**Sealed racing quadcopter, 195 mm class**

**Who and why**
- Race teams and specialist shops buy it ready to fly and add their own radio set-up.
- Open racers lose boards to wet grass and have leads torn off in crashes. Ours must survive both.

**Volume and cost**
- 300 a year.
- Unit cost below $450 without battery. Tooling below $5,000 in all.

**Flight**
- 195 mm between opposite motors; 5-inch three-blade propellers with M5 bore, as pilots carry.
- 485 g ready to fly with battery, without action camera.
- Thrust of at least five times the weight for 10 s, action camera aboard.
- A two-minute heat on one pack.
- Control at 2.4 GHz and video at 5.8 GHz, both to 1,000 m.

**Must take**
- Four-cell 1,300 mAh packs up to 75 x 36 x 33 mm with rounded edges and an XT60 plug, changed without tools.
- A standard 19 mm flight camera, set anywhere from 30 to 55 degrees up with a clear view.
- An optional action camera, 90 g with its cradle, on top. The cradle has two M3 screws on the centre line, 13.3 mm apart along the craft.
- A screw-on SMA video antenna.

**Size**
- No more than 135 mm high with the antenna fitted, to suit the teams' cases.

**Abuse and weather**
- Electronics and battery sealed to IP54; no wiring outside, apart from the motors' own coils.
- A 200 N sideways knock at any motor.
- Pack stays put at 100 g, about 150 N.
- A 40 N pull on the battery plug.

**Design reasoning**

**What the brief turns into**

Propellers of 127 mm on a 195 mm diagonal stand 138 mm apart, which leaves 11 mm between neighbouring discs. The body has to live in the middle of that square, with the pack inside it, because the pack must be sealed too.

The hard cases are crashes: 200 N across a motor, and 150 N from the pack. One rotor's thrust, taken as 10 N, is small beside them. Heat is the other problem, since a sealed body has no vents.

**One closed body or a plate frame**

The usual racer is a flat plate with arms, boards on standoffs and the pack strapped outside. It is cheap and light, but sealing it means a second housing round boards and pack, and the motor leads still run along the arms. I make the housing the frame: a hollow ball with four hollow arms that end in motor pods. The leads run inside.

The pack sets the ball's size. With the largest pack hung under the middle deck, its rounded lower corners lie 47.6 mm from the centre. The inner skin is at 47.9 mm and the wall is 1.6 mm, so the ball is 99 mm across.

At that size the blade tips would touch it. They sweep to 34 mm from its upright axis, where the ball's skin would be at 34.5 mm. Four hollows in the shoulders give them more than 3 mm of air.

**Nylon instead of carbon**

Moulded carbon would be lighter and stiffer. It needs moulds and bladders for a branching hollow shape and hours of lay-up for each body, and it would screen a control aerial inside. Injection moulding needs several large tools. At 300 a year and $5,000 of tooling, I choose sintered PA12 for shell, canopy and belly cover, under gloss paint with seats and bores masked. It needs no tool and is open to radio. The price is mass and stiffness.

The wall grows to 2.8 mm at the arms' waists. The 200 N knock is worst just inboard of the waist: 200 N x 33.5 mm = 6.7 N m, on a section of about 11,200 mm⁴ and 11.8 mm half-width, gives 7 MPa in bending. A hit at the motor's own height, 22 mm above the arm's middle, adds about 2 MPa of shear by twisting the arm. Sintered PA12 breaks at roughly 45 MPa.

**Lift and the motor seats**

With the action camera the craft weighs about 630 g, so five times its weight is 7.7 N a rotor. A bought 2206 outrunner of 2,600 rpm/V turns the propeller directly. It gives 3.67 mN m an ampere, so 0.066 N m at 18 A and 0.11 N m at 30 A; I estimate 8.6 N of lift at 30 A. Two 693 bearings carry the shaft, and a clip and washer pass the lift to the lower one.

The motor's four screws go in from below, and reaching them all through the pod would take an opening about 25 mm wide in a 34 mm pod. Each motor is screwed to a 2 mm aluminium plate instead. Two clinched standoffs locate the plate, and M3 screws from a well below clamp 6.5 mm of nylon. The standoffs end 0.5 mm short of the washers, so the clamp always closes. At 0.3 N m and a torque factor of 0.3, each screw pulls 0.3 / (0.3 x 0.003) = 330 N, far above the lift. The locking patch's drag comes on top of that torque, and how much pull the nylon's creep leaves has to be measured.

**Current and heat in a sealed ball**

Without the limit on the plug's current, four channels at 18 A make 72 A, which empties the pack in 65 s. The speed controller then sheds about 17 W. Two thermal pads lead this into a 1.5 mm aluminium deck: 17 W x 65 s over about 33 J/K is 34 K, with the board some 15 K hotter. A nylon deck would save grams but could not spread that heat. The 30 A rating is for 10 s, in which the loss rises to 17 W x (30/18)² = 47 W. Repeated bursts, and the pack's own heat under the warm deck, still have to be worked out.

The flight controller sits above on soft grommets. The video transmitter is stuck to the deck with thermal tape.

**Holding and changing the pack**

The pack is strapped under the deck, so the belly cover carries none of its weight. At 150 N the deck bends between strap slots and screws: 75 N x 14.75 mm on 53.6 mm of width gives about 55 MPa, against a yield near 195 MPa for 5052-H32. Two end stops in the shell, 76.4 mm apart, catch the pack lengthwise. Counting on its rib alone, each half of a stop takes 70 N x 4.7 mm on a wall 18.6 mm high and 1.2 mm thick: 74 MPa, above the nylon's 45. The wall must be thicker or get more ribs. Against a stop, the largest pack's lower corners reach 48.2 mm from the centre, 0.3 mm too far for a plain round wall. Four bulges in the belly cover, 0.9 mm high, and notches in the shell's rim and the gasket leave them 0.6 mm of air. The pack's lower end edges keep 0.3 mm just beside the bulges.

The cover closes on a foam gasket with about 20 N. Latches would need catches in the printed wall; I use two M4 thumb screws with coned pins, turned from bar. They run in inserts in the shell and stay there when backed off. The battery socket is screwed to a carrier bracket, which takes the pull on the plug. The two links to the board are drawn straight, without slack, so its solder gets a share as the bracket gives; that share must be worked out before release.

**Cameras and antenna**

If the flight camera tilted about its side holes, its pupil would move 3.7 mm across the window over 25 degrees. Its screws run in arc slots centred on the pupil instead, and the slots' ends set the limits. Two screws have wave springs; the other two lock.

The action camera's cradle screws into two blind aluminium bushes bonded from inside the crown, so neither makes a leak.

An upright antenna would bring the craft to 148 mm. Leaning it back 45 degrees makes 119 mm.

**Wiring**

Three leads run down each arm and up through a moulded grommet, squeezed under the seat plate. Camera, transmitter and receiver plug into the flight controller, with 5 V and ground on the same pins. The control aerial, a 31 mm quarter wave, ends under the nylon crown.

**Assembly and service**

Inserts and gaskets go into the shell first, then the motors with their leads. The carrier is built on the bench and screwed in through the flanks. The motor leads are soldered while their pads lie open, then the flight controller goes on. The finished canopy is plugged in and held by eight screws. The antenna goes on before any power, and propellers are fitted with the battery out.

A pack change means undoing the thumb screws, the plug and the strap, all by hand. Camera tilt and USB need the canopy off. A new speed controller means resoldering twelve motor leads and two power links, and a broken arm means a new shell.

**Check against the brief**

- Motor diagonal and propellers: met, 195 mm and 127 mm, on M5 shafts.
- Mass of 485 g: missed. I estimate 540 g: motors 119, propellers and nuts 19, pack and plugs 156, printed parts and deck about 150, the rest wiring, boards, cameras and fasteners. Nylon is the cause. The 55 g over is more than a third of printed parts and deck, and carbon would bring back its moulds and lay-up, so I ask the buyer: may it weigh 540 g?
- Thrust: to be tested. 4 x 8.6 N over 6.2 N is 5.6 times the weight.
- Two-minute heat: to be tested. At an expected 25 A the pack lasts 187 s.
- Radio range: to be tested.
- Pack size: to be tested with the largest pack. With edges rounded to 3 mm it would clear a plain round cover by only 0.3 mm at its lower corners, which a print's tolerance can use up. With the pack against an end stop the bulges leave the corners 0.6 mm, but the lower end edge beside them has only 0.3 mm, or about 0.15 mm with the cover at the end of its play. A print's tolerance can use that up too, so the test includes the pack pushed against each stop. Change without tools: met.
- Camera: range met, 30 to 55 degrees with the pupil fixed. Clear view missed: the window's ring, 6.65 mm in radius and 4.9 mm ahead of the pupil, leaves 54 degrees round the line of sight at best, and at 30 degrees of tilt only about 38 below it. The usual 2.5 mm lens bends its picture much as a fisheye does, and sees about 3 / 2.5 = 1.2 rad or 69 degrees into the corners of a 6 mm diagonal. Camera and bracket must move outward until the pupil is about level with the ring's front, under a wider and higher dome; the sizes are still to be worked out, and hood and crown grow with them.
- Action camera: its two threads are 13.3 mm apart along the craft, met, but the rear seat lies 4.6 mm lower, so I ask the buyer whether the cradle's foot suits that; carrying 90 g in flight is to be tested.
- SMA antenna: met, by a threaded jack on the crown. Height: met, 119 mm of 135.
- IP54: to be tested. Every screw that reaches the inside has a washer or sealant. The motors are open to the weather.
- Wiring inside: met; the leads' last 4 mm, above the seat plate, lie within the motor.
- Pack at 100 g: missed lengthwise until the end stops are stronger, then to be tested. Side knock and plug pull: to be tested. The other stresses worked out are low, but the strap's grip and the inserts' hold in nylon are unproven.
- Cost: not costed; prices for all parts and work must show it below $450 a unit, and tooling below $5,000, before release. Printing without tools, laser-cut flat parts and bought motors serve it; the grommet is the only piece that needs a mould of its own.

Two weak spots remain. The arms' first vibration modes probably lie within the rotors' range, which reaches 38,480 rpm or 641 Hz without load at 14.8 V, so the modes must be worked out, and the waists stiffened if one meets a working speed; a vibration test comes before release. The XT60 is rated at 60 A, but four motors at their rated 18 A would put 72 A through it for the minute that a pack can give, and a 10 s burst puts 120 A. After 10 s above 60 A the flight controller must therefore be set to lower all four throttles together until the motors' currents, reported back over the throttle wires, add up to 60 A; a limit on each motor alone would upset the balance of thrust that keeps the craft level. The plug's heating has to be tested, in one burst and in several with short breaks, and the 80 A fuse's time curve must allow them.

The model that follows doesn't have the wider window, the camera's new place and the stronger end stops yet. They hold up its release, as do the buyer's answers on mass and on the cradle's foot.

design.py (build123d, millimetres) builds the pieces and their assembly, and ends with product, the parts list, where each made piece names the folder of its shop programs. Its other words: bodies: what moves as one, the first standing still; joins: how the copies of a body hold; joints: a tree, each at 0 in the pose drawn; holds_by: the pair that keeps a setting, or hand, or load; stops: copies that meet at the end of a range; cables: drawn only; order: each copy with the way it comes from, and how far; show: about six seconds of the product at work; in_place: wound, tied or threaded where it sits; yearly: how many are made in a year; spec: the ratings, loads, sizes and flows of such a product; drives: what moves each axis; tools: tool points with their payload; balances: it walks, flies, swims or balances. Part 1 of 2:

FILE: design.py
"""Monocoque racing quadcopter, 195 mm class.

The nose points to +Y. Heights are given from the centre of the ball; the assembly stands BELLY higher, on the floor.
"""

import math
from bisect import bisect
from functools import cache
from itertools import accumulate

from build123d import *


# ---- Monocoque
ARM = 97.5  # centre to motor axis
ARM_ANGLES = (135, 45, 315, 225)  # front left, front right, rear right, rear left
BALL_R = 49.5
BELLY = 45  # the flat that it stands on
WALL, WAIST_WALL = 1.6, 2.8  # thickest where an arm is slimmest, and at rims, seats and bosses
POD_R = 17.2
POD_TOP, POD_EDGE = 12, 1.5
ARM_ROOT = 36  # where an arm's skin meets the ball's
ARM_SECTIONS = 36
# An arm's three outlines: leaves the ball at, waist at, half waist, joins the pod at, the pod's half size
ARM_SIDE = (40, 72, 11, 90, POD_R)
ARM_TOP = (41, 73, 11, 91, 20)
ARM_KEEL = (38, 75, 15.5, 91, 21)
SCOOP_RING, SCOOP_R, SCOOP_Z, SCOOP_EDGE = 51.5, 17, 39.5, 2  # hollows that clear the blade tips

# ---- Canopy and belly cover: seams, spigots and gaskets
CANOPY_Z, HATCH_Z = 20, -21.5
MOUTH_R, MOUTH_FLAT = 41, 36.2
CANOPY_END, HATCH_END = MOUTH_FLAT, 38.2  # the flats fore and aft
KEY_W = 4  # a rib at the back of the shell's mouth lets canopy and carrier in one way only
FIT, LEAD_IN = 0.2, 0.5  # play on each side at a printed face, and the chamfer that finds it
COLLAR, RIM, SPIGOT, SPIGOT_WALL = 3.4, 1.4, 3.4, 1.2
GASKET_W, GASKET_T, GASKET_SEAT = 2, 2, 1.35  # soft EPDM sponge, 40 kPa at this squeeze: 20 N shut the belly cover
DIMPLE_EDGE = 1  # the rounded lip of a screw's recess
WASHER_D, WASHER_T = 6, 0.5  # seals each screw that passes the wall
FLANK_Y, FLANK_Z, FLANK_SEAT = 15.5, 15.3, 42.4  # flank screws, above and below the equator
LUG_W, LUG_T = 8, 4.6
LUG_FACE = MOUTH_FLAT - FIT
KNOB_D, KNOB_L, KNOB_SEAT, KNOB_EDGE = 7.5, 5.5, 47, 1.2  # side fittings
KNOB_M, KNOB_PITCH, KNOB_INSERT_D, KNOB_INSERT_L = 4, 0.7, 5, 6  # M4 in an insert of the shell
KNOB_RELIEF, KNOB_THREAD_END, KNOB_REACH = 1.5, 9.5, 14.5  # below the head; five and a half turns free the cover
KNOB_PIN, KNOB_POINT, KNOB_CONE = 3, 0.8, 1.2  # the cone draws the cover shut, the pin holds it
KNOB_SEAL_T, KNOB_SEAL_GAP = 1, 0.8  # a soft washer round the shoulder that is tightened on the insert
GRIP_DROP, GRIP_W, GRIP_H, GRIP_OUT = 41, 10, 5.5, 4.2  # finger grips of the belly cover; degrees below the equator
M3_HOLE, M3_CORE, INSERT_D, INSERT_L = 3.4, 2.5, 4, 4

# ---- Crown
LENS_Y, LENS_Z, LENS_TILT = 18.5, 45.4, 45
LENS_SEAT_R, HOOD_R, HOOD_BLEND = 11, 12.7, 6
BEZEL_D, BEZEL_BORE, BEZEL_BODY, BEZEL_LIP, BEZEL_L = 18, 13.3, 16.8, 0.8, 2.6
GLASS_D, GLASS_T, GLASS_DOME = 15, 0.8, 1.6
TOP_X, TOP_SEATS = 17.7, ((2, 43.8), (-11.6, 42.3))  # top screws: across, then (along, height)
TOP_BOSS_Z = 40
FITTING_SEATS = ((-10, 47), (-23.3, 42.4))  # ring fittings for the action camera's cradle
FITTING_D, FITTING_GRIP, FITTING_SUNK = 5.6, 3.2, 0.1  # the cradle bears on the crown, and clamps it against the flange
FITTING_FLANGE, FITTING_FLATS, FITTING_FLANGE_T = 9.5, 6.6, 1.5  # its flats lie in a pocket of the crown
FITTING_TAIL_D, FITTING_TAIL, FITTING_THREAD, FITTING_DRILLED = 4.8, 5.8, 5, 7  # closed at its inner end
ANTENNA_LEAN, SMA_SEAT, SMA_PAD = 45, 49.4, 5
SMA_FLANGE, SMA_HOLES, SMA_D, SMA_L = (16, 5.8, 1.6), 12.2, 6.35, 8  # SMA jack, 1/4-36, two-hole flange
ANTENNA_D, ANTENNA_START, ANTENNA_L = 6.8, 5, 49

# ---- Flight camera: case and bracket
CAMERA_W, CAMERA_FRONT, CAMERA_BACK, CAMERA_HOLES = 19, 2.5, 6.5, 5  # the usual 19 mm case, with two M2 holes in each side
CAMERA_LENS_D, CAMERA_LENS_L, PUPIL = 13, 11.5, 8.5  # M12 lens; its entrance pupil, ahead of the holes
PIVOT_DEPTH, M2_HOLE = 4.5, 2.4  # the camera tilts about its pupil, which so stays in the middle of the window
TILT_LOW, TILT_HIGH = 30, 55
CHEEK_T, BRIDGE_W, WAVE_T = 2, 6, 0.5

# ---- Motor 2206; heights from its mounting face
SEAT_T, SEAT_D, SEAT_HOLE = 2, 27, 3.2  # seat plate
POST_D, POST_L, POST_PITCH, POST_TURN = 4.2, 8, 7.6, 100  # two clinch standoffs M3 locate and clock it
POD_ROOF, POD_POCKET, POD_BORE, WELL_D, WELL_WALL = 3.2, 2, 6.2, 7.6, 1.2
POD_GRIP = POST_L - SEAT_T + 0.5  # the posts end short of the washers, so that the screws always clamp the pod; they take 0.3 N m
MOTOR_Z = POD_TOP + SEAT_T
MOTOR_CROSS = (16, 19)  # four M3
MOTOR_D, MOTOR_H, BASE_D, BASE_T = 27, 17, 26, 3
STATOR_D, STATOR_H, STATOR_Z, TEETH, TUBE_D = 22, 6, 5.5, 12, 9.6
MAGNETS, MAGNET_T, AIR_GAP = 14, 1.5, 0.2
RING_Z, RING_H = 4.5, 8
SPOKES = 5
BEARING = (3, 8, 3)  # 693: bore, outside, width
BEARING_Z = (2, 9.5)
CLIP_Z, CLIP_T, SHAFT_END = 1.1, 0.6, 0.7
SHAFT_D, SHAFT_L = 5, 14.5  # M5 above the propeller's seat
SHAFT_COLLAR_D, SHAFT_COLLAR_Z = 6.6, 13.6  # the nut clamps propeller and bell against it
LEAD_R, LEAD_HOLE, LEAD_BORE, LEAD_D = 8.3, 5.5, 4.4, 1.6  # where three 20 AWG leads enter the pod
GROMMET_D, GROMMET_LIP, GROMMET_SEAT, GROMMET_HOLE, GROMMET_CIRCLE, GROMMET_NECK = 6.4, 2, 1.6, 1.4, 1.3, LEAD_HOLE + 0.3

# ---- Propeller 5 x 4, three blades, for an M5 shaft
PROP_D, BLADES, HUB_D, HUB_H, HUB_BORE = 127, 3, 12, 6, 5.04
BLADE_TAIL, BLADE_TIP_R = 0.3, 3
# radius, leading edge out, trailing edge out, their heights, thickness
BLADE_ROWS = ((3.5, 3.4, 3.4, 2.6, 2, 5), (9, 6.6, 5.2, 5.2, 1.2, 2.8), (15, 9, 6, 6.6, 0.7, 2.1), (22, 9.6, 6, 7.1, 0.7, 1.8),
              (30, 9.4, 5.5, 7.2, 1, 1.6), (38, 8.7, 5, 7.1, 1.7, 1.4), (46, 7.8, 4.4, 7, 2.6, 1.2),
              (55, 6.2, 4, 6.8, 3.7, 1), (64, 3.6, 3.5, 6.4, 4.5, 0.8))
PROP_ANGLES = (98.5, 81.5, 278.5, 261.5)

# ---- Carrier, boards and battery
DECK_Z, DECK_T = 7.5, 1.5  # aluminium: it takes up and spreads the heat of speed controller and transmitter
DECK_SCREW_X = 32
BOARD_HOLES, BOARD_HOLE_D, STUD_D, STUD_L = 30.5, 3.2, 3, 20  # the usual 30.5 mm stack, on clinch studs M3
SPACER, NUT_H, DAMPER_FLANGE, DAMPER_HOLE, DAMPER_SQUEEZE = 3, 4, 1.5, 4, 0.2
ESC_W, ESC_L, ESC_T, ESC_TAB_X, ESC_TAB_W = 42, 50, 1.6, 31, 40
FC_W, FC_T = 38, 1.2
BOARD_CORNER = 3
ESC_Z = DECK_Z + DECK_T + SPACER
FC_Z = ESC_Z + ESC_T + WASHER_T + NUT_H + DAMPER_FLANGE
PHASE_X, PHASE_PITCH, PHASE_Y, PHASE_HOLE = 6.1, 4, 22.8, 1.6  # motor pads: the middle one of a channel's three
HEAT_PAD, HEAT_PAD_Y = (24, 9, SPACER), 16.3  # under the low-side transistors and the shunts
XT60_X, XT60, XT60_PITCH, XT60_CUP, XT60_GRIP = 25.5, (8.1, 15.6, 16), 7.2, (4.4, 4), 8  # XT60 plug pair
XT60_Z = HATCH_Z - 1  # the socket's mouth: the plug's whole grip stands out of the hatch
XT60_FLANGE, XT60_FLANGE_UP, XT60_HOLES, POWER_HOLE = 2.5, 5, 23, 3.2
CAPACITOR_AT, CAPACITOR_D, CAPACITOR_H, CAPACITOR_PITCH = (26, 13), 8, 11.5, 3.5
SOCKET_L, SOCKET_H, PLUG_OUT, PLUG_GRIP = 4.25, 2.9, 2, 0.04  # JST SH, 1 mm pitch
SOCKET_BACK = 0.8  # a socket's mouth behind the board's edge
FC_REAR_X = 5  # camera and transmitter sockets
BATTERY, BATTERY_EDGE = (35, 74, 30), 3  # four cells, 1,300 mAh
BAY_W, STOP_W, STOP_T = 38.4, 20, 1.2  # the bay takes packs to 36 x 75 x 33, between two end stops
PACK_W, PACK_H, PACK_AIR = 36, 33, 0.6  # the largest pack's lower corners keep this air when its end meets a stop
PAD, PAD_CORNER, PAD_GAP = (30, 60, 2), 4, 1.5
STRAP_W, STRAP_T, STRAP_SLOT = 16, 1, (2.5, 18)
LEAD_EXIT, LEAD_EXIT_Y = (22, 5, 5), -30  # where the leads leave the pack's wrapping
BALANCE_PLUG, BALANCE_AT = (14.8, 7.7, 4.1), (-9, -13)  # JST XH, five ways
BATTERY_TOP = DECK_Z - PAD_GAP
BATTERY_LOW = BATTERY_TOP - BATTERY[2]
RECEIVER, RECEIVER_Y, TAPE = (15, 10, 3), 30.6, (14, 9, 1)
VTX, VTX_X, VTX_TAPE = (12, 22, 3), -29, (11, 21, 0.5)

UP = (Align.CENTER, Align.CENTER, Align.MIN)
DOWN = (Align.CENTER, Align.CENTER, Align.MAX)
SIDES = (1, -1)
LENS = Pos(0, LENS_Y, LENS_Z) * Rot(LENS_TILT - 90, 0, 0)  # Z along the line of sight, Y down the nose
PIVOT = LENS * Pos(0, 0, -PIVOT_DEPTH)
CAMERA = PIVOT * Pos(0, 0, -PUPIL)
SMA = Rot(90 - ANTENNA_LEAN, 0, 0) * Pos(0, 0, SMA_SEAT)
PODS = [Rot(0, 0, a) * Pos(ARM, 0, 0) for a in ARM_ANGLES]  # X points away from the ball
MOTOR_HOLES = [(Rot(0, 0, 45 + 90 * k) * Pos(MOTOR_CROSS[k % 2] / 2, 0, 0)).position for k in range(4)]
POSTS = [(Rot(0, 0, POST_TURN) * Pos(i * POST_PITCH / 2, 0, 0)).position for i in SIDES]
SOCKET_SCREWS = [(XT60_X, i * XT60_HOLES / 2, XT60_Z + XT60_FLANGE_UP) for i in SIDES]
STACK = [(i * BOARD_HOLES / 2, j * BOARD_HOLES / 2) for i in SIDES for j in SIDES]
DECK_SCREWS = [(i * DECK_SCREW_X, j * FLANK_Y) for i in SIDES for j in SIDES]
TOP_SCREWS = [(i * TOP_X, y, z) for i in SIDES for y, z in TOP_SEATS]
PACK_ROUND = BATTERY_EDGE + PACK_AIR
PACK_CORNERS = [(i * (PACK_W / 2 - BATTERY_EDGE), j * (HATCH_END - BATTERY_EDGE), BATTERY_TOP - PACK_H + BATTERY_EDGE) for i in SIDES for j in SIDES]


def flank(turn, along, z):
    """A place on the ball's upright middle plane, with Z pointing out through the flank."""
    return Rot(0, 0, turn) * Pos(0, along, z) * Rot(0, 90, 0)


UPPER_FLANKS = [flank(turn, i * FLANK_Y, FLANK_Z) for turn in (0, 90, 180, 270) for i in SIDES]
LOWER_FLANKS = [flank(turn, i * FLANK_Y, -FLANK_Z) for turn in (0, 180) for i in SIDES]
KNOBS = [flank(turn, 0, -FLANK_Z) for turn in (0, 180)]


def turned(*outline):
    """A solid of revolution about Z from (radius, z) corners."""
    with BuildPart() as part:
        with BuildSketch(Plane.XZ):
            Polygon(*outline, align=None)
        revolve(axis=Axis.Z)
    return part.part


def rod(d, start, end):
    return turned((0, start), (d / 2, start), (d / 2, end), (0, end))


def tube(d, bore, start, end):
    return turned((bore / 2, start), (d / 2, start), (d / 2, end), (bore / 2, end))


def dimple(r, flare=0.6, depth=6):
    """A drafted recess above a screw's seat."""
    return turned((0, 0), (r, 0), (r + flare * depth, depth), (0, depth))


# ---------------------------------------------------------------- monocoque


def arm_outline(s, line, wall):
    """Half size of an arm at s from the centre: along the ball, through the waist, then round the pod."""
    root, neck, waist, pod, bulge = line
    ball_r, pod_r = BALL_R - wall, POD_R - wall
    root, pod, waist, bulge = root * ball_r / BALL_R, ARM - (ARM - pod) * pod_r / POD_R, waist - wall * WAIST_WALL / WALL, bulge - wall
    ball = lambda x: math.sqrt(ball_r**2 - x**2)
    egg = lambda x: bulge * math.sqrt(1 - ((x - ARM) / pod_r) ** 2)
    if s <= root:
        return ball(s)
    if s >= pod:
        return egg(s)
    if s < neck:
        end, high, slope = root, ball(root), -root / ball(root)
    else:
        end, high, slope = pod, egg(pod), (ARM - pod) * (bulge / pod_r) ** 2 / egg(pod)
    t = (s - neck) / (end - neck)
    return waist + (high - waist) * t * t * (3 - 2 * t) + slope * (end - neck) * t * t * (t - 1)


def arm_stations(wall):
    """Sections at even steps along the skin; the first ones lie on the ball, so that the arm leaves it smoothly."""
    ball_r = BALL_R - wall
    first, last = ARM_ROOT * ball_r / BALL_R, ARM + POD_R - wall - 0.03
    fine = [first + (last - first) * math.sin(k * math.pi / 2000) for k in range(1001)]
    line = [(s, arm_outline(s, ARM_SIDE, wall)) for s in fine]
    run = [0, *accumulate(map(math.dist, line, line[1:]))]
    step = run[-1] / ARM_SECTIONS
    lead = [ball_r * math.cos(math.acos(first / ball_r) + k * step / ball_r) for k in range(7, 0, -1)]
    return lead + [fine[bisect(run, k * step + 1e-9) - 1] for k in range(ARM_SECTIONS + 1)]


def ball_with_arms(wall):
    """The ball and its four arms as one smooth solid, wall inside the skin."""
    root = ARM_ROOT * (BALL_R - wall) / BALL_R
    with BuildPart() as arm:
        for s in arm_stations(wall):
            side, top, keel = (arm_outline(s, line, wall) for line in (ARM_SIDE, ARM_TOP, ARM_KEEL))
            with BuildSketch(Plane.YZ.offset(s)):
                with BuildLine():
                    EllipticalCenterArc((0, 0), side, top, start_angle=0, arc_size=180)
                    EllipticalCenterArc((0, 0), side, keel, start_angle=180, arc_size=180)
                make_face()
        loft()
        split(bisect_by=Plane.YZ.offset(root))
    with BuildPart() as ball:
        Sphere(BALL_R - wall)
        Box(2 * root, 2 * root, 3 * BALL_R, rotation=(0, 0, 45), mode=Mode.INTERSECT)
    arms = [face.rotate(Axis.Z, a) for a in ARM_ANGLES for face in arm.faces().sort_by(Axis.X)[1:]]
    return Solid(Shell([*ball.faces().filter_by(GeomType.SPHERE), *arms]))


def mouth(end, grow=0.0):
    """Outline of an opening in the ball: a circle with a flat on each flank, and one at end fore and aft."""
    with BuildSketch() as outline:
        Circle(MOUTH_R + grow)
        Rectangle(2 * (MOUTH_FLAT + grow), 2 * (end + grow), mode=Mode.INTERSECT)
    return outline.sketch


def upright(sketch, start, end):
    with BuildPart() as part:
        with BuildSketch(Plane.XY.offset(start)):
            add(sketch)
        extrude(amount=end - start)
    return part.part


def hood():
    """The raised collar round the lens, which runs out into the crown."""
    with BuildPart() as part:
        with BuildSketch(Plane.XZ):
            with BuildLine():
                Polyline((HOOD_R + 7, -15), (0, -15), (0, 0), (LENS_SEAT_R + 0.3, 0))
                RadiusArc((LENS_SEAT_R + 0.3, 0), (HOOD_R, -1.3), 1.4)
                TangentArc((HOOD_R, -1.3), (HOOD_R + 7, -15), tangent=(0.07, -1))
            make_face()
        revolve(axis=Axis.Z)
    return part.part.rotate(Axis.Z, 90)


def skin():
    with BuildPart() as part:
        add(ball_with_arms(0))
        with Locations(*PODS), Locations((0, 0, SCOOP_Z)):
            Torus(SCOOP_RING, SCOOP_R, mode=Mode.SUBTRACT)
        fillet([e for f in part.faces().filter_by(GeomType.TORUS) for e in f.outer_wire().edges()], SCOOP_EDGE)
        with Locations(LENS):
            add(hood())
        fillet(part.edges(Select.NEW), HOOD_BLEND)
        with Locations(LENS):
            add(dimple(LENS_SEAT_R, 1, 8).rotate(Axis.Z, -90), mode=Mode.SUBTRACT)  # clears the field of view
        with Locations(SMA):
            add(upright(sma_pad(), -SMA_PAD, 0))
            add(upright(sma_pad(), 0, 2), mode=Mode.SUBTRACT)
        with Locations(*[(0, y, z) for y, z in FITTING_SEATS]):
            add(turned((0, -3), (5.8, -3), (4.4, 0), (0, 0)))
            add(dimple(4.4, 0.5), mode=Mode.SUBTRACT)
        with Locations(*TOP_SCREWS):
            add(dimple(3.6), mode=Mode.SUBTRACT)
        fillet(part.edges(Select.NEW), DIMPLE_EDGE)
        with Locations(*UPPER_FLANKS, *LOWER_FLANKS), Locations((0, 0, FLANK_SEAT)):
            add(dimple(3.3, 0.45), mode=Mode.SUBTRACT)
        fillet(part.edges(Select.NEW), DIMPLE_EDGE)
        with Locations(*KNOBS):
            add(rod(KNOB_D, KNOB_SEAT - 2.5, KNOB_SEAT))
            add(rod(KNOB_D + 2 * FIT, KNOB_SEAT - KNOB_SEAL_GAP, KNOB_SEAT + 3), mode=Mode.SUBTRACT)
        with Locations(*PODS), Locations((0, 0, POD_TOP)):
            add(dimple(20, 0.3, 10), mode=Mode.SUBTRACT)
        fillet(part.edges(Select.NEW), POD_EDGE)
        with Locations(*PACK_CORNERS):  # bulges over the largest pack's lower corners
            Sphere(PACK_ROUND + WALL)
        split(bisect_by=Plane.XY.offset(-BELLY))
    return part.part


def sma_pad():
    with BuildSketch() as pad:
        SlotOverall(SMA_FLANGE[0] + 1.4, SMA_FLANGE[1] + 1.4, rotation=90)
    return pad.sketch


def well(grow=0.0):
    """The way from below to a pod's two screws."""
    with BuildSketch() as slot:
        SlotCenterToCenter(POST_PITCH, WELL_D + 2 * grow, rotation=POST_TURN)
    return slot.sketch


def pack_corner():
    """The room for a lower corner of the largest pack, up past the shell's rim; z = 0 is the middle of its rounding."""
    with BuildPart() as corner:
        with BuildSketch(Plane.XZ):
            with BuildLine():
                CenterArc((0, 0), PACK_ROUND, 270, 90)
                Polyline((PACK_ROUND, 0), (PACK_ROUND, 8), (0, 8), (0, -PACK_ROUND))
            make_face()
        revolve(axis=Axis.Z)
    return corner.part


def room():
    """The hollow inside; what is taken from it stands in the wall as rims, bosses and columns"""
    with BuildPart() as part:
        add(ball_with_arms(WALL))
        with Locations(*PODS):
            with Locations((0, 0, SCOOP_Z)):
                Torus(SCOOP_RING, SCOOP_R + WALL, mode=Mode.SUBTRACT)
            add(dimple(16, 1, 10).moved(Pos(0, 0, POD_TOP - POD_ROOF)), mode=Mode.SUBTRACT)
            add(upright(well(WELL_WALL), -25, POD_TOP), mode=Mode.SUBTRACT)
        for end, low, high in ((CANOPY_END, CANOPY_Z - COLLAR, CANOPY_Z + RIM), (HATCH_END, HATCH_Z - RIM, HATCH_Z + COLLAR)):
            with BuildSketch(Plane.XY.offset(low)):
                Circle(BALL_R + 8)
                add(mouth(end, -FIT - SPIGOT_WALL), mode=Mode.SUBTRACT)
            extrude(amount=high - low, mode=Mode.SUBTRACT)
        with Locations(*PACK_CORNERS):
            add(pack_corner())
        with Locations(*UPPER_FLANKS, *LOWER_FLANKS):
            add(turned((0, MOUTH_FLAT), (3.4, MOUTH_FLAT), (3.4, FLANK_SEAT - 3), (6.2, FLANK_SEAT), (6.2, BALL_R), (0, BALL_R)), mode=Mode.SUBTRACT)
        with Locations(*KNOBS):
            add(rod(KNOB_D + 2 * (FIT + WALL), MOUTH_FLAT, BALL_R), mode=Mode.SUBTRACT)
        with Locations(LENS), Locations((0, 0, BEZEL_LIP / 2 - BEZEL_L)):
            add(dimple(LENS_SEAT_R + 0.2, 1, 8).rotate(Axis.Z, -90), mode=Mode.SUBTRACT)
        with Locations(*[(x, y, TOP_BOSS_Z) for x, y, _ in TOP_SCREWS]):
            add(dimple(4, 0.5, 8), mode=Mode.SUBTRACT)
        with Locations(*[(0, y, z - FITTING_GRIP - FITTING_FLANGE_T) for y, z in FITTING_SEATS]):
            add(dimple(FITTING_FLANGE / 2 + FIT + 1, 0.1, 10), mode=Mode.SUBTRACT)
        with Locations(SMA):
            add(upright(sma_pad(), -SMA_PAD + 0.2, 1), mode=Mode.SUBTRACT)
        split(bisect_by=Plane.XY.offset(WALL - BELLY))
    return part.part


@cache
def hull():
    """The closed wall that shell, canopy and belly cover are cut from."""
    with BuildPart() as part:
        add(skin())
        add(room(), mode=Mode.SUBTRACT)
    return part.part


def make_shell():
    with BuildPart() as shell:
        add(hull())
        split(bisect_by=Plane.XY.offset(CANOPY_Z), keep=Keep.BOTTOM)
        split(bisect_by=Plane.XY.offset(HATCH_Z))
        for end, z, inward in ((CANOPY_END, CANOPY_Z, -1), (HATCH_END, HATCH_Z, 1)):
            with BuildSketch(Plane.XY.offset(z)):
                add(mouth(end))
            extrude(amount=inward * (COLLAR + 0.5), mode=Mode.SUBTRACT)
            with BuildSketch(Plane.XY.offset(z)):
                add(mouth(end, GASKET_W + 2 * FIT))
            extrude(amount=inward * GASKET_SEAT, mode=Mode.SUBTRACT)
        add(key(0, CANOPY_Z - COLLAR, CANOPY_Z - GASKET_SEAT))
        with PolarLocations(0, 2):
            add(battery_stop())
        with Locations(*UPPER_FLANKS, *LOWER_FLANKS):
            add(rod(M3_HOLE, MOUTH_FLAT - 1, BALL_R), mode=Mode.SUBTRACT)
        with Locations(*KNOBS):
            add(rod(KNOB_M + 2 * FIT, MOUTH_FLAT - 1, BALL_R), mode=Mode.SUBTRACT)
            add(rod(KNOB_INSERT_D, KNOB_SEAT - KNOB_SEAL_GAP - KNOB_INSERT_L - 1, BALL_R), mode=Mode.SUBTRACT)
        with Locations(*PODS):
            add(pod_pockets(), mode=Mode.SUBTRACT)
            add(pod_bores(), mode=Mode.SUBTRACT)
    return shell.part


def key(play, start, end):
    """The rib at the back of the canopy's mouth, or with play the notch that passes it"""
    with BuildPart() as part:
        with BuildSketch(Plane.XY.offset(start)):
            with Locations((0, -CANOPY_END)):
                Rectangle(KEY_W + 2 * play, 2 * (SPIGOT_WALL + play))
        extrude(amount=end - start)
    return part.part


def battery_stop():
    """A flat wall on a rib, which the pack's end meets in a crash"""
    foot = HATCH_Z + COLLAR - 0.5
    with BuildPart() as stop:
        with BuildSketch(Plane.XY.offset(foot)):
            with Locations((0, HATCH_END)):
                Rectangle(STOP_W, STOP_T, align=(Align.CENTER, Align.MIN))
                Rectangle(STOP_T, BALL_R - HATCH_END, align=(Align.CENTER, Align.MIN))
        extrude(amount=-foot)
        Sphere(BALL_R - WALL / 2, mode=Mode.INTERSECT)
    return stop.part


def pod_pockets():
    """Blind pockets for the motor screws' heads, and the leads' hole with a seat that squeezes the grommet's lip."""
    with BuildPart() as pockets:
        with Locations(*MOTOR_HOLES):
            add(rod(POD_BORE, POD_TOP - POD_POCKET, POD_TOP + 1))
        with Locations((-LEAD_R, 0)):
            add(rod(GROMMET_D + 3 * FIT, POD_TOP - GROMMET_SEAT, POD_TOP + 1))
            add(rod(LEAD_BORE, POD_TOP - POD_ROOF - 1, POD_TOP))
    return pockets.part


def pod_bores():
    """The screws' well from below, and the holes for the seat plate's two posts from above."""
    r, floor = POST_D / 2 + FIT, POD_TOP - POD_GRIP
    with BuildPart() as bores:
        add(upright(well(), -25, floor))
        with Locations(*POSTS):
            add(turned((0, floor), (r, floor), (r, POD_TOP - 0.3), (r + 0.3, POD_TOP), (0, POD_TOP)))
    return bores.part


def spigot(end, root, tip):
    """From its cover at root to its chamfered tip."""
    with BuildPart() as ring:
        add(upright(mouth(end, -FIT), root, tip))
        chamfer(ring.edges().group_by(Axis.Z)[-1 if tip > root else 0], LEAD_IN)
        add(upright(mouth(end, -FIT - SPIGOT_WALL), root, tip), mode=Mode.SUBTRACT)
    return ring.part


def lug(reach):
    """A tongue in a flank's frame, its bore cut later; it runs reach along X to its cover."""
    with BuildPart() as part:
        with BuildSketch(Plane.XY.offset(LUG_FACE - LUG_T)):
            with Locations((reach / 2, 0)):
                Rectangle(abs(reach), LUG_W)
            Circle(LUG_W / 2)
        extrude(amount=LUG_T)
        with Locations((-math.copysign(LUG_W / 2, reach), 0, LUG_FACE)):  # lead-in
            Box(2 * LEAD_IN, LUG_W, 2 * LEAD_IN, rotation=(0, 45, 0), mode=Mode.SUBTRACT)
    return part.part


def make_canopy():
    with BuildPart() as canopy:
        add(hull())
        split(bisect_by=Plane.XY.offset(CANOPY_Z))
        add(spigot(CANOPY_END, CANOPY_Z, CANOPY_Z - SPIGOT))
        add(key(2 * FIT, CANOPY_Z - SPIGOT, CANOPY_Z - GASKET_SEAT + 2 * FIT), mode=Mode.SUBTRACT)
        with BuildPart() as lugs:
            with Locations(*UPPER_FLANKS):
                add(lug(FLANK_Z - CANOPY_Z - RIM))
            add(upright(mouth(CANOPY_END, -FIT), 0, BALL_R), mode=Mode.INTERSECT)
        with Locations(*UPPER_FLANKS):
            add(rod(INSERT_D, LUG_FACE - LUG_T - 1, LUG_FACE + 1), mode=Mode.SUBTRACT)
        with Locations(LENS):
            add(turned((0, 1), (BEZEL_D / 2 + FIT, 1), (BEZEL_D / 2 + FIT, -BEZEL_LIP / 2), (BEZEL_BODY / 2 + FIT, -BEZEL_LIP / 2), (BEZEL_BODY / 2 + FIT, -9), (0, -9)), mode=Mode.SUBTRACT)
        with Locations(*TOP_SCREWS):
            add(rod(M3_HOLE, -6, 1), mode=Mode.SUBTRACT)
        with Locations(*[(0, y, z) for y, z in FITTING_SEATS]):
            add(rod(FITTING_D + 2 * FIT, -FITTING_GRIP, 1), mode=Mode.SUBTRACT)
            add(upright(fitting_flange(FIT), -10, -FITTING_GRIP), mode=Mode.SUBTRACT)
        with Locations(SMA):
            add(rod(4.6, -8, 1), mode=Mode.SUBTRACT)
            with Locations(*[(0, i * SMA_HOLES / 2) for i in SIDES]):
                add(rod(1.7, -8, 1), mode=Mode.SUBTRACT)
    return canopy.part


def make_belly_cover():
    with BuildPart() as cover:
        add(hull())
        split(bisect_by=Plane.XY.offset(HATCH_Z), keep=Keep.BOTTOM)
        add(spigot(HATCH_END, HATCH_Z, HATCH_Z + SPIGOT))
        with Locations(*LOWER_FLANKS):  # the spigot passes under the carrier's legs
            add(rod(LUG_W + 4 * FIT, LUG_FACE - LUG_T, LUG_FACE + 1), mode=Mode.SUBTRACT)
        with BuildPart():  # tongues for the side fittings
            with Locations(*KNOBS):
                add(lug(BALL_R / 2))
            Sphere(BALL_R - WALL / 2, mode=Mode.INTERSECT)
        with BuildSketch(Plane.XY.offset(HATCH_Z - RIM)):
            add(mouth(HATCH_END, 2 * FIT))  # the rim and the spigot give way to the battery's ends, which the shell's stops catch first
            Rectangle(BAY_W, 2 * BALL_R, mode=Mode.INTERSECT)
        extrude(amount=RIM + SPIGOT, mode=Mode.SUBTRACT)
        with Locations(*KNOBS), Locations(((M3_HOLE - KNOB_PIN) / 2, 0)):  # set low by its play: the cover hangs shut on the pins
            add(rod(M3_HOLE, LUG_FACE - LUG_T - 1, LUG_FACE + 1), mode=Mode.SUBTRACT)
        with Locations(*[Rot(0, 0, turn) * Rot(0, 90 + GRIP_DROP, 0) * Pos(0, 0, BALL_R) for turn in (0, 180)]):
            add(finger_grip())
    return cover.part


def finger_grip():
    with BuildPart() as grip:
        with BuildSketch(Plane.XY.offset(-1)):
            RectangleRounded(GRIP_H + 2, GRIP_W + 2, 2)
        extrude(amount=1 + GRIP_OUT / 2)
        with BuildSketch(Plane.XY.offset(GRIP_OUT / 2)):
            RectangleRounded(GRIP_H, GRIP_W, 2)
        extrude(amount=GRIP_OUT / 2)
        fillet(grip.edges().group_by(Axis.Z)[-1], 1)
    return grip.part


def gasket(end):
    with BuildPart() as part:
        with BuildSketch():
            add(mouth(end, FIT + GASKET_W))
            add(mouth(end, FIT), mode=Mode.SUBTRACT)
        extrude(amount=GASKET_T)
    return part.part


def make_canopy_gasket():
    return gasket(CANOPY_END)


def make_belly_gasket():
    with BuildPart() as part:
        add(gasket(HATCH_END))
        with Locations(*[(x, y) for x, y, _ in PACK_CORNERS]):
            Hole(PACK_ROUND)
    return part.part


# ---------------------------------------------------------------- fittings


def make_side_fitting():
    """A knurled thumb screw M4 that stays in the shell; its coned pin enters the belly cover's tongue. z = 0 is under its head."""
    r, shoulder, thread, pin = KNOB_D / 2, KNOB_INSERT_D / 2, KNOB_M / 2, KNOB_PIN / 2
    relief, tip = -KNOB_SEAL_GAP - KNOB_RELIEF, -KNOB_REACH
    with BuildPart() as knob:
        add(turned((0, KNOB_L), (r, KNOB_L), (r, 0.3), (r - 0.3, 0), (shoulder, 0), (shoulder, -KNOB_SEAL_GAP), (pin, -KNOB_SEAL_GAP), (pin, relief),
                   (thread, relief), (thread, thread - pin - KNOB_THREAD_END), (pin, -KNOB_THREAD_END), (pin, tip + KNOB_CONE), (KNOB_POINT / 2, tip), (0, tip)))
        fillet(knob.edges().group_by(Axis.Z)[-1], KNOB_EDGE)
    return knob.part


def fitting_flange(grow=0.0):
    with BuildSketch() as flange:
        Circle(FITTING_FLANGE / 2 + grow)
        Rectangle(2 * FITTING_FLANGE, FITTING_FLATS + 2 * grow, mode=Mode.INTERSECT)
    return flange.sketch


def make_ring_fitting():
    """A blind bush tapped M3, bedded in epoxy; z = 0 is the face of its flange, which lies inside the crown."""
    r, top = FITTING_D / 2, FITTING_GRIP - FITTING_SUNK
    tail, thread, drilled = FITTING_TAIL_D / 2, top - FITTING_THREAD, top - FITTING_DRILLED
    with BuildPart() as bush:
        add(upright(fitting_flange(), -FITTING_FLANGE_T, 0))
        add(turned((0, -FITTING_TAIL), (tail - 0.3, -FITTING_TAIL), (tail, 0.3 - FITTING_TAIL), (tail, 0), (r, 0), (r, top - 0.3), (r - 0.3, top), (0, top)))
        add(turned((0, top), (1.5, top), (1.5, thread), (M3_CORE / 2, thread), (M3_CORE / 2, drilled), (0, drilled - 0.75)), mode=Mode.SUBTRACT)
    return bush.part


def make_lens_ring():
    """z = 0 is its front; the glass lies in it from behind."""
    r, body, rebate = BEZEL_D / 2, BEZEL_BODY / 2, GLASS_D / 2 + 0.1
    return turned((BEZEL_BORE / 2, 0), (r - 0.2, 0), (r, -0.2), (r, -BEZEL_LIP), (body, -BEZEL_LIP), (body, -BEZEL_L), (rebate, -BEZEL_L),
                  (rebate, -BEZEL_LIP), (BEZEL_BORE / 2, -BEZEL_LIP))


def make_lens_glass():
    r, dome = GLASS_D / 2, BEZEL_BORE / 2 - 0.1
    with BuildPart() as glass:
        with BuildSketch(Plane.XZ):
            with BuildLine():
                TangentArc((0, GLASS_DOME), (dome, 0), tangent=(1, 0))
                Polyline((dome, 0), (r, 0), (r, -GLASS_T), (dome, -GLASS_T))
                TangentArc((0, GLASS_DOME - GLASS_T), (dome, -GLASS_T), tangent=(1, 0))
                Line((0, GLASS_DOME), (0, GLASS_DOME - GLASS_T))
            make_face()
        revolve(axis=Axis.Z)
    return glass.part


def make_antenna_socket():
    long, wide, thick = SMA_FLANGE
    with BuildPart() as socket:
        with BuildSketch():
            SlotOverall(long, wide, rotation=90)
            with GridLocations(0, SMA_HOLES, 1, 2):
                Circle(1.3, mode=Mode.SUBTRACT)
        extrude(amount=thick)
        add(turned((0, -6), (1.2, -6), (2.1, -5), (2.1, 0), (2.8, 0), (2.8, thick + 2), (SMA_D / 2, thick + 2.4), (SMA_D / 2, thick + SMA_L), (0, thick + SMA_L)))
    return socket.part


def make_antenna_plug():
    """SMA plug with its 8 mm coupling nut; z = 0 is its mouth."""
    with BuildPart() as plug:
        with BuildSketch(Plane.XY.offset(2.5)):
            RegularPolygon(4, 6, major_radius=False, rotation=30)
        extrude(amount=5.5)
        add(turned((0, 2.5), (4, 2.5), (4.7, 3), (4.7, 7.5), (4, 8), (0, 8)), mode=Mode.INTERSECT)
        add(rod(7.7, 0, 13))
        add(rod(ANTENNA_D, 9, 13), mode=Mode.SUBTRACT)
        add(rod(SMA_D, 0, SMA_FLANGE[2] + SMA_L - ANTENNA_START), mode=Mode.SUBTRACT)
    return plug.part


def make_antenna_rod():
    with BuildPart() as sleeve:
        add(rod(ANTENNA_D, 9, ANTENNA_L))
        fillet(sleeve.edges().group_by(Axis.Z)[-1], ANTENNA_D / 2 - 0.4)
    return sleeve.part


# ---------------------------------------------------------------- flight camera


def make_camera():
    """The origin lies between its side holes, Z is the line of sight."""
    with BuildPart() as camera:
        with BuildSketch(Plane.XY.offset(-CAMERA_BACK)):
            RectangleRounded(CAMERA_W, CAMERA_W, 3)
        extrude(amount=CAMERA_BACK + CAMERA_FRONT)
        chamfer(camera.edges().group_by(Axis.Z)[-1], 1.2)
        r = CAMERA_LENS_D / 2
        add(turned((0, 0), (7, 0), (7, 4.5), (6, 4.5), (6, 5.5), (r, 5.5), (r, CAMERA_LENS_L - 1.4), (r - 0.5, CAMERA_LENS_L - 1), (0, CAMERA_LENS_L - 1)))
        with Locations((0, 0, CAMERA_LENS_L - 10)):
            Sphere(10, arc_size1=55, align=None)
        with Locations(*CAMERA_SCREWS):
            add(rod(2, -4, 0), mode=Mode.SUBTRACT)
    return camera.part


CAMERA_SCREWS = [Pos(0, j * CAMERA_HOLES / 2, 0) * Rot(0, i * 90, 0) * Pos(0, 0, CAMERA_W / 2) for j in SIDES for i in SIDES]  # sprung guides below, locks above


def make_camera_bracket():
    """Two cheeks and a bridge that hang on the four top screws. Each cheek's slot is an arc about the lens's pupil"""
    pivot = Vector(PIVOT.position.Y, PIVOT.position.Z)
    (front, _), (rear, _) = TOP_SEATS
    low = TOP_BOSS_Z - INSERT_L
    radius = math.hypot(PUPIL, CAMERA_HOLES / 2)
    spread = math.degrees(math.atan(CAMERA_HOLES / 2 / PUPIL) - (M2_HOLE - 2) / 2 / radius)
    with BuildPart() as bracket:
        with BuildSketch(Plane.YZ.offset(CAMERA_W / 2)):
            with BuildLine():
                Polyline((rear - 3.5, TOP_BOSS_Z), (pivot.X - radius, TOP_BOSS_Z), (pivot.X - 2, pivot.Y - radius - 2.5),
                         (front, pivot.Y - radius - 2.5), (rear + 3, low - 1.5), (rear - 3.5, low - 1.5), close=True)
            fillet(make_face().vertices(), 1)
            with BuildLine(mode=Mode.PRIVATE) as swing:
                CenterArc(pivot, radius, 180 + TILT_LOW - spread, TILT_HIGH - TILT_LOW + 2 * spread)
            SlotArc(swing.line.edges()[0], M2_HOLE + 2 * CHEEK_T)
            SlotArc(swing.line.edges()[0], M2_HOLE, mode=Mode.SUBTRACT)
        extrude(amount=CHEEK_T)
        for along, under, width in ((front, low, 4), (rear, low - 1.5, BRIDGE_W)):  # the rear screws sit lower
            with BuildSketch(Plane.XY.offset(under)):
                with Locations((TOP_X, along)):
                    Circle(INSERT_D / 2 + RIM)
                    with Locations((CAMERA_W / 2 + 1 - TOP_X, 0)):
                        Rectangle(TOP_X - CAMERA_W / 2 - 1, width, align=(Align.MIN, Align.CENTER))
                    Circle(INSERT_D / 2, mode=Mode.SUBTRACT)
            extrude(amount=TOP_BOSS_Z - under)
        with Locations((0, rear, low - 1.5)):
            Box(CAMERA_W / 2 + 1, BRIDGE_W, 2.5, align=(Align.MIN, Align.CENTER, Align.MIN))
        mirror(about=Plane.YZ)
    return bracket.part


# ---------------------------------------------------------------- motor; its X points away from the ball


def make_motor_seat():
    """z = 0 lies on the pod."""
    with BuildPart() as seat:
        with BuildSketch():
            Circle(SEAT_D / 2)
            for places, d in ((MOTOR_HOLES, SEAT_HOLE), (POSTS, POST_D), ([(-LEAD_R, 0)], LEAD_HOLE)):
                with Locations(*places):
                    Circle(d / 2, mode=Mode.SUBTRACT)
        extrude(amount=SEAT_T)
    return seat.part


def make_lead_grommet():
    """Seals round each lead and grips it; its lip is squeezed between seat plate and pod. z = 0 is the plate's underside"""
    with BuildPart() as grommet:
        add(turned((0, -GROMMET_LIP), (GROMMET_D / 2, -GROMMET_LIP), (GROMMET_D / 2, 0), (GROMMET_NECK / 2, 0), (GROMMET_NECK / 2, SEAT_T - 0.4),
                   (GROMMET_NECK / 2 - 0.4, SEAT_T), (0, SEAT_T)))
        with PolarLocations(GROMMET_CIRCLE, 3, 180):
            Hole(GROMMET_HOLE / 2)
    return grommet.part


def make_motor_base():
    r, (_, outside, width) = BASE_D / 2, BEARING
    with BuildPart() as base:
        add(turned((0, 0), (r - 0.8, 0), (r, 2.4), (r, 4), (r - 1.2, 4), (r - 1.2, BASE_T), (5.5, BASE_T), (5.5, STATOR_Z), (TUBE_D / 2, STATOR_Z),
                   (TUBE_D / 2, BEARING_Z[1] + width), (0, BEARING_Z[1] + width)))
        with PolarLocations(LEAD_R + 0.2, 4):
            Cylinder(3.45, BASE_T, align=UP, mode=Mode.SUBTRACT)
        with Locations(*MOTOR_HOLES):
            Cylinder(1.5, BASE_T, align=UP, mode=Mode.SUBTRACT)
        Hole(outside / 2 - 1)
        add(rod(outside, 0, BEARING_Z[0] + width), mode=Mode.SUBTRACT)
        add(rod(outside, BEARING_Z[1], MOTOR_H), mode=Mode.SUBTRACT)
    return base.part


def make_motor_stator():
    with BuildPart() as stator:
        with BuildSketch(Plane.XY.offset(STATOR_Z)):
            Circle(STATOR_D / 2)
            Circle(STATOR_D / 2 - 0.7, mode=Mode.SUBTRACT)
            with PolarLocations(STATOR_D / 2, TEETH, 180 / TEETH):
                Rectangle(3, 1.2, mode=Mode.SUBTRACT)
            with PolarLocations(8, TEETH):
                Rectangle(5, 1.3)
            Circle(6)
            Circle(TUBE_D / 2, mode=Mode.SUBTRACT)
        extrude(amount=STATOR_H)
    return stator.part


def make_motor_coils():
    with BuildPart() as coil:
        with BuildSketch(Plane.YZ.offset(6.1)):
            with Locations((0, STATOR_Z + STATOR_H / 2)):
                RectangleRounded(3, STATOR_H + 2.4, 1.3)
                Rectangle(1.3, STATOR_H, mode=Mode.SUBTRACT)
        extrude(amount=3.9)
    with BuildPart() as coils:
        add(tube(13.6, 11.4, STATOR_Z - 0.9, STATOR_Z - 0.2))  # the wires from coil to coil
        with PolarLocations(0, TEETH):
            add(coil.part)
    return coils.part


def make_bearing_outer():
    return tube(BEARING[1], 4.8, 0, BEARING[2])


def make_bearing_inner():
    return tube(4.7, BEARING[0], 0, BEARING[2])


def make_motor_shaft():
    r, stud, collar, shoulder, top = BEARING[0] / 2, SHAFT_D / 2, SHAFT_COLLAR_D / 2, BEARING_Z[1] + BEARING[2], MOTOR_H + SHAFT_L
    return turned((0, SHAFT_END), (r, SHAFT_END), (r, CLIP_Z), (1.15, CLIP_Z), (1.15, CLIP_Z + CLIP_T), (r, CLIP_Z + CLIP_T), (r, shoulder), (2.2, shoulder), (2.2, shoulder + 0.3),
                  (collar, shoulder + 0.3), (collar, SHAFT_COLLAR_Z), (stud, SHAFT_COLLAR_Z), (stud, top - 0.5), (stud - 0.5, top), (0, top))


def make_shaft_washer():
    return tube(4.6, BEARING[0], CLIP_Z + CLIP_T, BEARING_Z[0])


def make_shaft_clip():
    with BuildPart() as clip:
        add(tube(5.6, 2.3, CLIP_Z, CLIP_Z + CLIP_T))
        Box(4, 1.9, 2, align=(Align.MIN, Align.CENTER, Align.MIN), mode=Mode.SUBTRACT)
    return clip.part


def make_motor_ring():
    return tube(MOTOR_D, STATOR_D + 2 * (AIR_GAP + MAGNET_T), RING_Z, RING_Z + RING_H)


def make_motor_magnet():
    with BuildPart() as magnet:
        with BuildSketch(Plane.XZ):
            with Locations((STATOR_D / 2 + AIR_GAP + MAGNET_T / 2, STATOR_Z + STATOR_H / 2)):
                Rectangle(MAGNET_T, STATOR_H + 1)
        revolve(axis=Axis.Z, revolution_arc=360 / MAGNETS - 4)
    return magnet.part


def make_motor_bell():
    r, rim, bore, hub = MOTOR_D / 2, RING_Z + RING_H, STATOR_D / 2 + AIR_GAP + MAGNET_T, 4.6
    with BuildSketch() as windows:
        Circle(r + 1)
        Circle(hub, mode=Mode.SUBTRACT)
        with PolarLocations(0, SPOKES, 45):
            Polygon((0, -1.1), (r + 2, -3.4), (r + 2, 3.4), (0, 1.1), align=None, mode=Mode.SUBTRACT)
    with BuildPart() as bell:
        add(turned((SHAFT_D / 2, SHAFT_COLLAR_Z), (hub - 1, SHAFT_COLLAR_Z), (hub, rim + 2), (10.3, rim + 0.6), (10.3, rim + 0.3), (11.2, rim - 0.5), (bore, rim - 0.5), (bore, rim),
                   (r, rim), (r, rim + 1.9), (hub, MOTOR_H - 0.8), (hub, MOTOR_H), (SHAFT_D / 2, MOTOR_H)))
        add(upright(windows.sketch, rim + 0.6, MOTOR_H), mode=Mode.SUBTRACT)
    return bell.part


# ---------------------------------------------------------------- propeller


def blade():
    """Along X, leading edge toward +Y: an aerofoil with a round nose and a thin tail, which flares into the hub, and twists and thins toward the tip."""
    with BuildPart() as part:
        for radius, lead, trail, lead_z, trail_z, thick in BLADE_ROWS:
            nose, tail = Vector(lead, lead_z), Vector(-trail, trail_z)
            up, middle = (nose - tail).normalized().rotate(Axis.Z, 90), (nose + tail) / 2
            with BuildSketch(Plane.YZ.offset(radius)):
                with BuildLine():
                    Bezier(nose, nose + up * thick * 0.8, middle + up * thick, tail + up * BLADE_TAIL)
                    Line(tail + up * BLADE_TAIL, tail)
                    Bezier(tail, middle - up * thick * 0.2, nose - up * thick * 0.55, nose)
                make_face()
        loft()
        with BuildSketch():
            Polygon((0, -20), (PROP_D / 2 - 8, -20), (PROP_D / 2 - 8, -5), (PROP_D / 2, -3.4), (PROP_D / 2, 3.4), (PROP_D / 2 - 8, 8), (PROP_D / 2 - 8, 20), (0, 20), align=None)
            fillet(vertices().group_by(Axis.X)[-1], BLADE_TIP_R)
        extrude(amount=2 * HUB_H, mode=Mode.INTERSECT)
    return part.part


def make_propeller_ccw():
    with BuildPart() as propeller:
        Cylinder(HUB_D / 2, HUB_H, align=UP, rotation=(0, 0, 180 / BLADES))
        with PolarLocations(0, BLADES):
            add(blade())
        Hole(HUB_BORE / 2)
    return propeller.part


def make_propeller_cw():
    with BuildPart() as propeller:
        add(mirror(make_propeller_ccw(), about=Plane.XZ, mode=Mode.PRIVATE))
    return propeller.part


def make_propeller_nut():
    """Flanged lock nut M5, DIN 6926."""
    with BuildPart() as part:
        with BuildSketch():
            RegularPolygon(4, 6, major_radius=False)
        extrude(amount=5.6)
        add(turned((0, 0), (4.7, 0), (4.7, 5.1), (4, 5.6), (0, 5.6)), mode=Mode.INTERSECT)
        add(turned((0, 0), (5.7, 0), (5.7, 0.7), (3.8, 1.5), (3.8, 6.4), (3.2, 7.1), (0, 7.1)))
        Hole(SHAFT_D / 2)
    return part.part


# ---------------------------------------------------------------- carrier, boards and battery

DECK_HALF, DECK_CUT, DECK_CORNER = LUG_FACE - 0.2, 18.5, 3
# For the strap and the power leads: x, width, length
DECK_SLOTS = [*((i * (BATTERY[0] / 2 + STRAP_T), *STRAP_SLOT) for i in SIDES), (XT60_X, 6.5, XT60_PITCH + 6.5)]


def deck_corners():
    """An octagon: its cut corners leave the way to the arms free."""
    quarter = [Vector(DECK_HALF, -DECK_CUT), Vector(DECK_HALF, DECK_CUT)]
    return [p.rotate(Axis.Z, turn) for turn in (0, 90, 180, 270) for p in quarter]


def make_deck():
    with BuildPart() as deck:
        with BuildSketch():
            Polygon(*deck_corners(), align=None)
            fillet(vertices(), DECK_CORNER)
            with Locations((0, -CANOPY_END)):  # passes the shell's key
                RectangleRounded(KEY_W + 2, 2 * SPIGOT_WALL + 2, 1, mode=Mode.SUBTRACT)
            for x, width, length in DECK_SLOTS:
                with Locations((x, 0)):
                    RectangleRounded(width, length, 1, mode=Mode.SUBTRACT)
            for places, d in ((STACK, STUD_D), (DECK_SCREWS, BOARD_HOLE_D)):
                with Locations(*places):
                    Circle(d / 2, mode=Mode.SUBTRACT)
        extrude(amount=DECK_T)
    return deck.part

def make_carrier_bracket():
    """Two legs and a bar that tie the deck to the lower flank screws. The right one carries the battery's socket on its two feet."""
    leg = 2 * (LUG_FACE - DECK_SCREW_X)
    with BuildPart() as bracket:
        with Locations(*[(DECK_SCREW_X, i * FLANK_Y, DECK_Z) for i in SIDES]):
            Box(leg, 7, 6, align=DOWN)
        with Locations(*LOWER_FLANKS[:2]):
            add(lug(-FLANK_Z - DECK_Z + 1))
        with Locations((LUG_FACE - 1, 0, DECK_Z)):
            Box(2, 2 * FLANK_Y, 5, align=DOWN)
        with BuildSketch(Plane.XY.offset(XT60_Z + XT60_FLANGE_UP)):
            with Locations((XT60_X, XT60_HOLES / 2)):
                Circle(INSERT_D / 2 + 1.5)
                Polygon((0, -3), (LUG_FACE - LUG_T + 1 - XT60_X, 0.5), (LUG_FACE - LUG_T + 1 - XT60_X, 7), (0, 3), align=None)
            mirror(about=Plane.XZ)
        extrude(amount=INSERT_L + 2)
        add(upright(mouth(CANOPY_END, -FIT), -BALL_R, BALL_R), mode=Mode.INTERSECT)
        with Locations(*SOCKET_SCREWS):
            add(rod(INSERT_D, 0, INSERT_L + 2), mode=Mode.SUBTRACT)
        with Locations(*[(DECK_SCREW_X, i * FLANK_Y, DECK_Z) for i in SIDES]):
            add(rod(INSERT_D, -INSERT_L - 1.2, 0), mode=Mode.SUBTRACT)
        with Locations(*LOWER_FLANKS[:2]):
            add(rod(INSERT_D, LUG_FACE - INSERT_L - 1, LUG_FACE + 1), mode=Mode.SUBTRACT)
    return bracket.part


def esc_corners():
    x, y, tab = ESC_W / 2, ESC_L / 2, ESC_TAB_W / 2
    return [(-x, -y), (x, -y), (x + y - tab, -tab), (ESC_TAB_X, -tab), (ESC_TAB_X, tab), (x + y - tab, tab), (x, y), (-x, y)]


def make_speed_controller():
    with BuildPart() as board:
        with BuildSketch():
            Polygon(*esc_corners(), align=None)
            fillet(vertices(), BOARD_CORNER)
            with Locations(*STACK):
                Circle(BOARD_HOLE_D / 2, mode=Mode.SUBTRACT)
            with Locations(*[(XT60_X, i * XT60_PITCH / 2) for i in SIDES]):
                Circle(POWER_HOLE / 2, mode=Mode.SUBTRACT)
            with GridLocations(2 * PHASE_X, 2 * PHASE_Y, 2, 2), GridLocations(PHASE_PITCH, 0, 3, 1):
                Circle(PHASE_HOLE / 2, mode=Mode.SUBTRACT)
        extrude(amount=ESC_T)
    return board.part


def make_flight_controller():
    with BuildPart() as board:
        with BuildSketch():
            RectangleRounded(FC_W, FC_W, BOARD_CORNER)
            with Locations(*STACK):
                Circle(DAMPER_HOLE / 2, mode=Mode.SUBTRACT)
        extrude(amount=FC_T)
    return board.part


def make_damper():
    neck, top = DAMPER_HOLE / 2, FC_T + DAMPER_FLANGE
    return turned((1.5, -DAMPER_FLANGE), (3, -DAMPER_FLANGE), (3, 0), (neck, 0), (neck, FC_T), (3, FC_T), (3, top), (1.5, top))


def make_spacer():
    return tube(6, 3.2, 0, SPACER)


def xt60_outline(grow=0.0):
    """The keyed outline: two corners are cut."""
    x, y = XT60[0] / 2 + grow, XT60[1] / 2 + grow
    with BuildSketch() as outline:
        Polygon((-x, -y), (x, -y), (x, y - 2.5), (x - 2.5, y), (2.5 - x, y), (-x, y - 2.5), align=None)
    return outline.sketch


def make_battery_socket():
    """XT60 male with a flange, mouth down at z = 0; its two solder cups stand on top."""
    with BuildPart() as socket:
        add(upright(xt60_outline(), 0, XT60[2]))
        with BuildSketch(Plane.XY.offset(XT60_FLANGE_UP)):
            SlotCenterToCenter(XT60_HOLES, XT60[0], rotation=90)
            with GridLocations(0, XT60_HOLES, 1, 2):
                Circle(BOARD_HOLE_D / 2, mode=Mode.SUBTRACT)
        extrude(amount=-XT60_FLANGE)
        add(upright(xt60_outline(-0.7), 0, 8), mode=Mode.SUBTRACT)
        with GridLocations(0, XT60_PITCH, 1, 2):
            add(rod(XT60_CUP[0], XT60[2], XT60[2] + XT60_CUP[1]))
            add(rod(3.5, 1, XT60[2]))
    return socket.part


def make_battery_plug():
    """XT60 female; z = 0 is its shoulder."""
    with BuildPart() as plug:
        add(upright(xt60_outline(), -XT60_GRIP, 0))
        add(upright(xt60_outline(-0.75), 0, 7.8))
        with GridLocations(0, XT60_PITCH, 1, 2):
            add(rod(3.5 - PLUG_GRIP, 0, 8), mode=Mode.SUBTRACT)
    return plug.part


def make_capacitor():
    with BuildPart() as can:
        Cylinder(CAPACITOR_D / 2, CAPACITOR_H, align=UP)
        fillet(can.edges().group_by(Axis.Z)[-1], 0.5)
    return can.part


def make_socket(ways):
    """JST SH, side entry; the mouth lies at x = 0 and faces +X. A rib keys the plug."""
    with BuildPart() as socket:
        Box(SOCKET_L, ways + 2, SOCKET_H, align=(Align.MAX, Align.CENTER, Align.MIN))
        with Locations((0, 0, 0.6)):
            Box(3, ways + 0.9, 1.9, align=(Align.MAX, Align.CENTER, Align.MIN), mode=Mode.SUBTRACT)
        with Locations((0, ways / 2, 2.1)):
            Box(3, 0.9, 0.4, align=(Align.MAX, Align.CENTER, Align.MIN))
    return socket.part


def make_plug(ways):
    with BuildPart() as plug:
        with Locations((0, 0, 0.6)):
            Box(2.9, ways + 0.9 + PLUG_GRIP, 1.9, align=(Align.MAX, Align.CENTER, Align.MIN))
        with Locations((0, ways / 2, 2.1)):
            Box(3, 1, 0.4, align=(Align.MAX, Align.CENTER, Align.MIN), mode=Mode.SUBTRACT)
        with Locations((0, 0, 0.2)):
            Box(PLUG_OUT, ways + 1.6, SOCKET_H - 0.2, align=(Align.MIN, Align.CENTER, Align.MIN))
    return plug.part


def slab(size, corner):
    with BuildPart() as part:
        with BuildSketch():
            RectangleRounded(size[0], size[1], corner)
        extrude(amount=size[2])
    return part.part


def make_battery_pad():
    return slab(PAD, PAD_CORNER)


def make_battery():
    with BuildPart() as pack:
        Box(*BATTERY, align=DOWN)
        fillet(pack.edges(), BATTERY_EDGE)
        with Locations((0, LEAD_EXIT_Y, -BATTERY[2])):
            Box(*LEAD_EXIT, align=DOWN)
    return pack.part


def make_balance_plug():
    with BuildPart() as plug:
        Box(*BALANCE_PLUG, align=DOWN)
        with BuildSketch(Plane.XZ.offset(-BALANCE_PLUG[1] / 2)):
            with Locations((0, -BALANCE_PLUG[2] / 2)), GridLocations(2.5, 0, 5, 1):
                Rectangle(1, 1)
        extrude(amount=5, mode=Mode.SUBTRACT)
    return plug.part


def make_battery_strap():
    """Over the deck, down through its two slots and round the pack; its lap is drawn as one layer"""
    with BuildSketch() as inside:
        with Locations((0, BATTERY_LOW)):
            Rectangle(BATTERY[0], DECK_Z + DECK_T - BATTERY_LOW, align=(Align.CENTER, Align.MIN))
        fillet(vertices().group_by(Axis.Y)[0], BATTERY_EDGE)
    with BuildPart() as strap:
        with BuildSketch(Plane.XZ):
            offset(inside.sketch, STRAP_T)
            add(inside.sketch, mode=Mode.SUBTRACT)
        extrude(amount=STRAP_W / 2, both=True)
    return strap.part


# ---------------------------------------------------------------- standard parts; z = 0 bears on the work


def screw(d, length, head, key, depth):
    with BuildPart() as part:
        add(head)
        add(turned((0, 0), (d / 2, 0), (d / 2, 0.12 * d - length), (0.38 * d, -length), (0, -length)))
        with BuildSketch(Plane.XY.offset(head.bounding_box().max.Z)):
            RegularPolygon(key / 2, 6, major_radius=False)
        extrude(amount=-depth, mode=Mode.SUBTRACT)
    return part.part


def make_button_screw(length):
    """ISO 7380 M3"""
    with BuildPart() as head:
        with BuildSketch(Plane.XZ):
            with BuildLine():
                Polyline((1.3, 1.65), (0, 1.65), (0, 0), (2.85, 0), (2.85, 0.3))
                RadiusArc((1.3, 1.65), (2.85, 0.3), 3)
            make_face()
        revolve(axis=Axis.Z)
    return screw(3, length, head.part, 2, 1.05)


def make_stack_stud():
    """Clinch stud M3; z = 0 is flush with the deck's underside."""
    return turned((0, 0), (STUD_D / 2, 0), (STUD_D / 2, STUD_L - 0.36), (STUD_D / 2 - 0.36, STUD_L), (0, STUD_L))


def make_seat_post():
    """Clinch standoff M3; z = 0 is flush with the seat plate's top."""
    return tube(POST_D, 3, 0, POST_L)


def make_plain_washer():
    """ISO 7089 M3"""
    return tube(7, 3.2, 0, WASHER_T)


def make_cap_screw(d, length):
    """ISO 4762 M2 and M3"""
    r, key = {2: (1.9, 1.5), 3: (2.75, 2.5)}[d]
    return screw(d, length, turned((0, 0), (r, 0), (r, 0.9 * d), (r - 0.08 * d, d), (0, d)), key, d / 2)


def make_tapping_screw():
    with BuildPart() as part:
        add(turned((0, -6.5), (0.2, -6.5), (1.1, -4.7), (1.1, 0), (2.1, 0), (2.1, 1.05), (1.4, 1.8), (0, 1.8)))
        with Locations((0, 0, 1.8)), PolarLocations(0, 2, 0, 180):
            Box(2, 0.5, 0.9, align=DOWN, mode=Mode.SUBTRACT)
    return part.part


def make_wave_washer():
    """Drawn flat, at its working height."""
    return tube(5, 2.2, 0, WAVE_T)


def make_washer():
    return tube(WASHER_D, 3, 0, WASHER_T)


def make_knob_seal():
    return tube(KNOB_D, KNOB_INSERT_D, 0, KNOB_SEAL_T)


def make_insert():
    return tube(INSERT_D, 3, -INSERT_L, 0)


def make_knob_insert():
    return tube(KNOB_INSERT_D, KNOB_M, -KNOB_INSERT_L, 0)


def make_lock_nut():
    """ISO 10511 M3"""
    with BuildPart() as part:
        with BuildSketch():
            RegularPolygon(2.75, 6, major_radius=False)
        extrude(amount=2.4)
        add(turned((0, 2.4), (2.6, 2.4), (2.4, NUT_H), (0, NUT_H)))
        Hole(1.5)
    return part.part
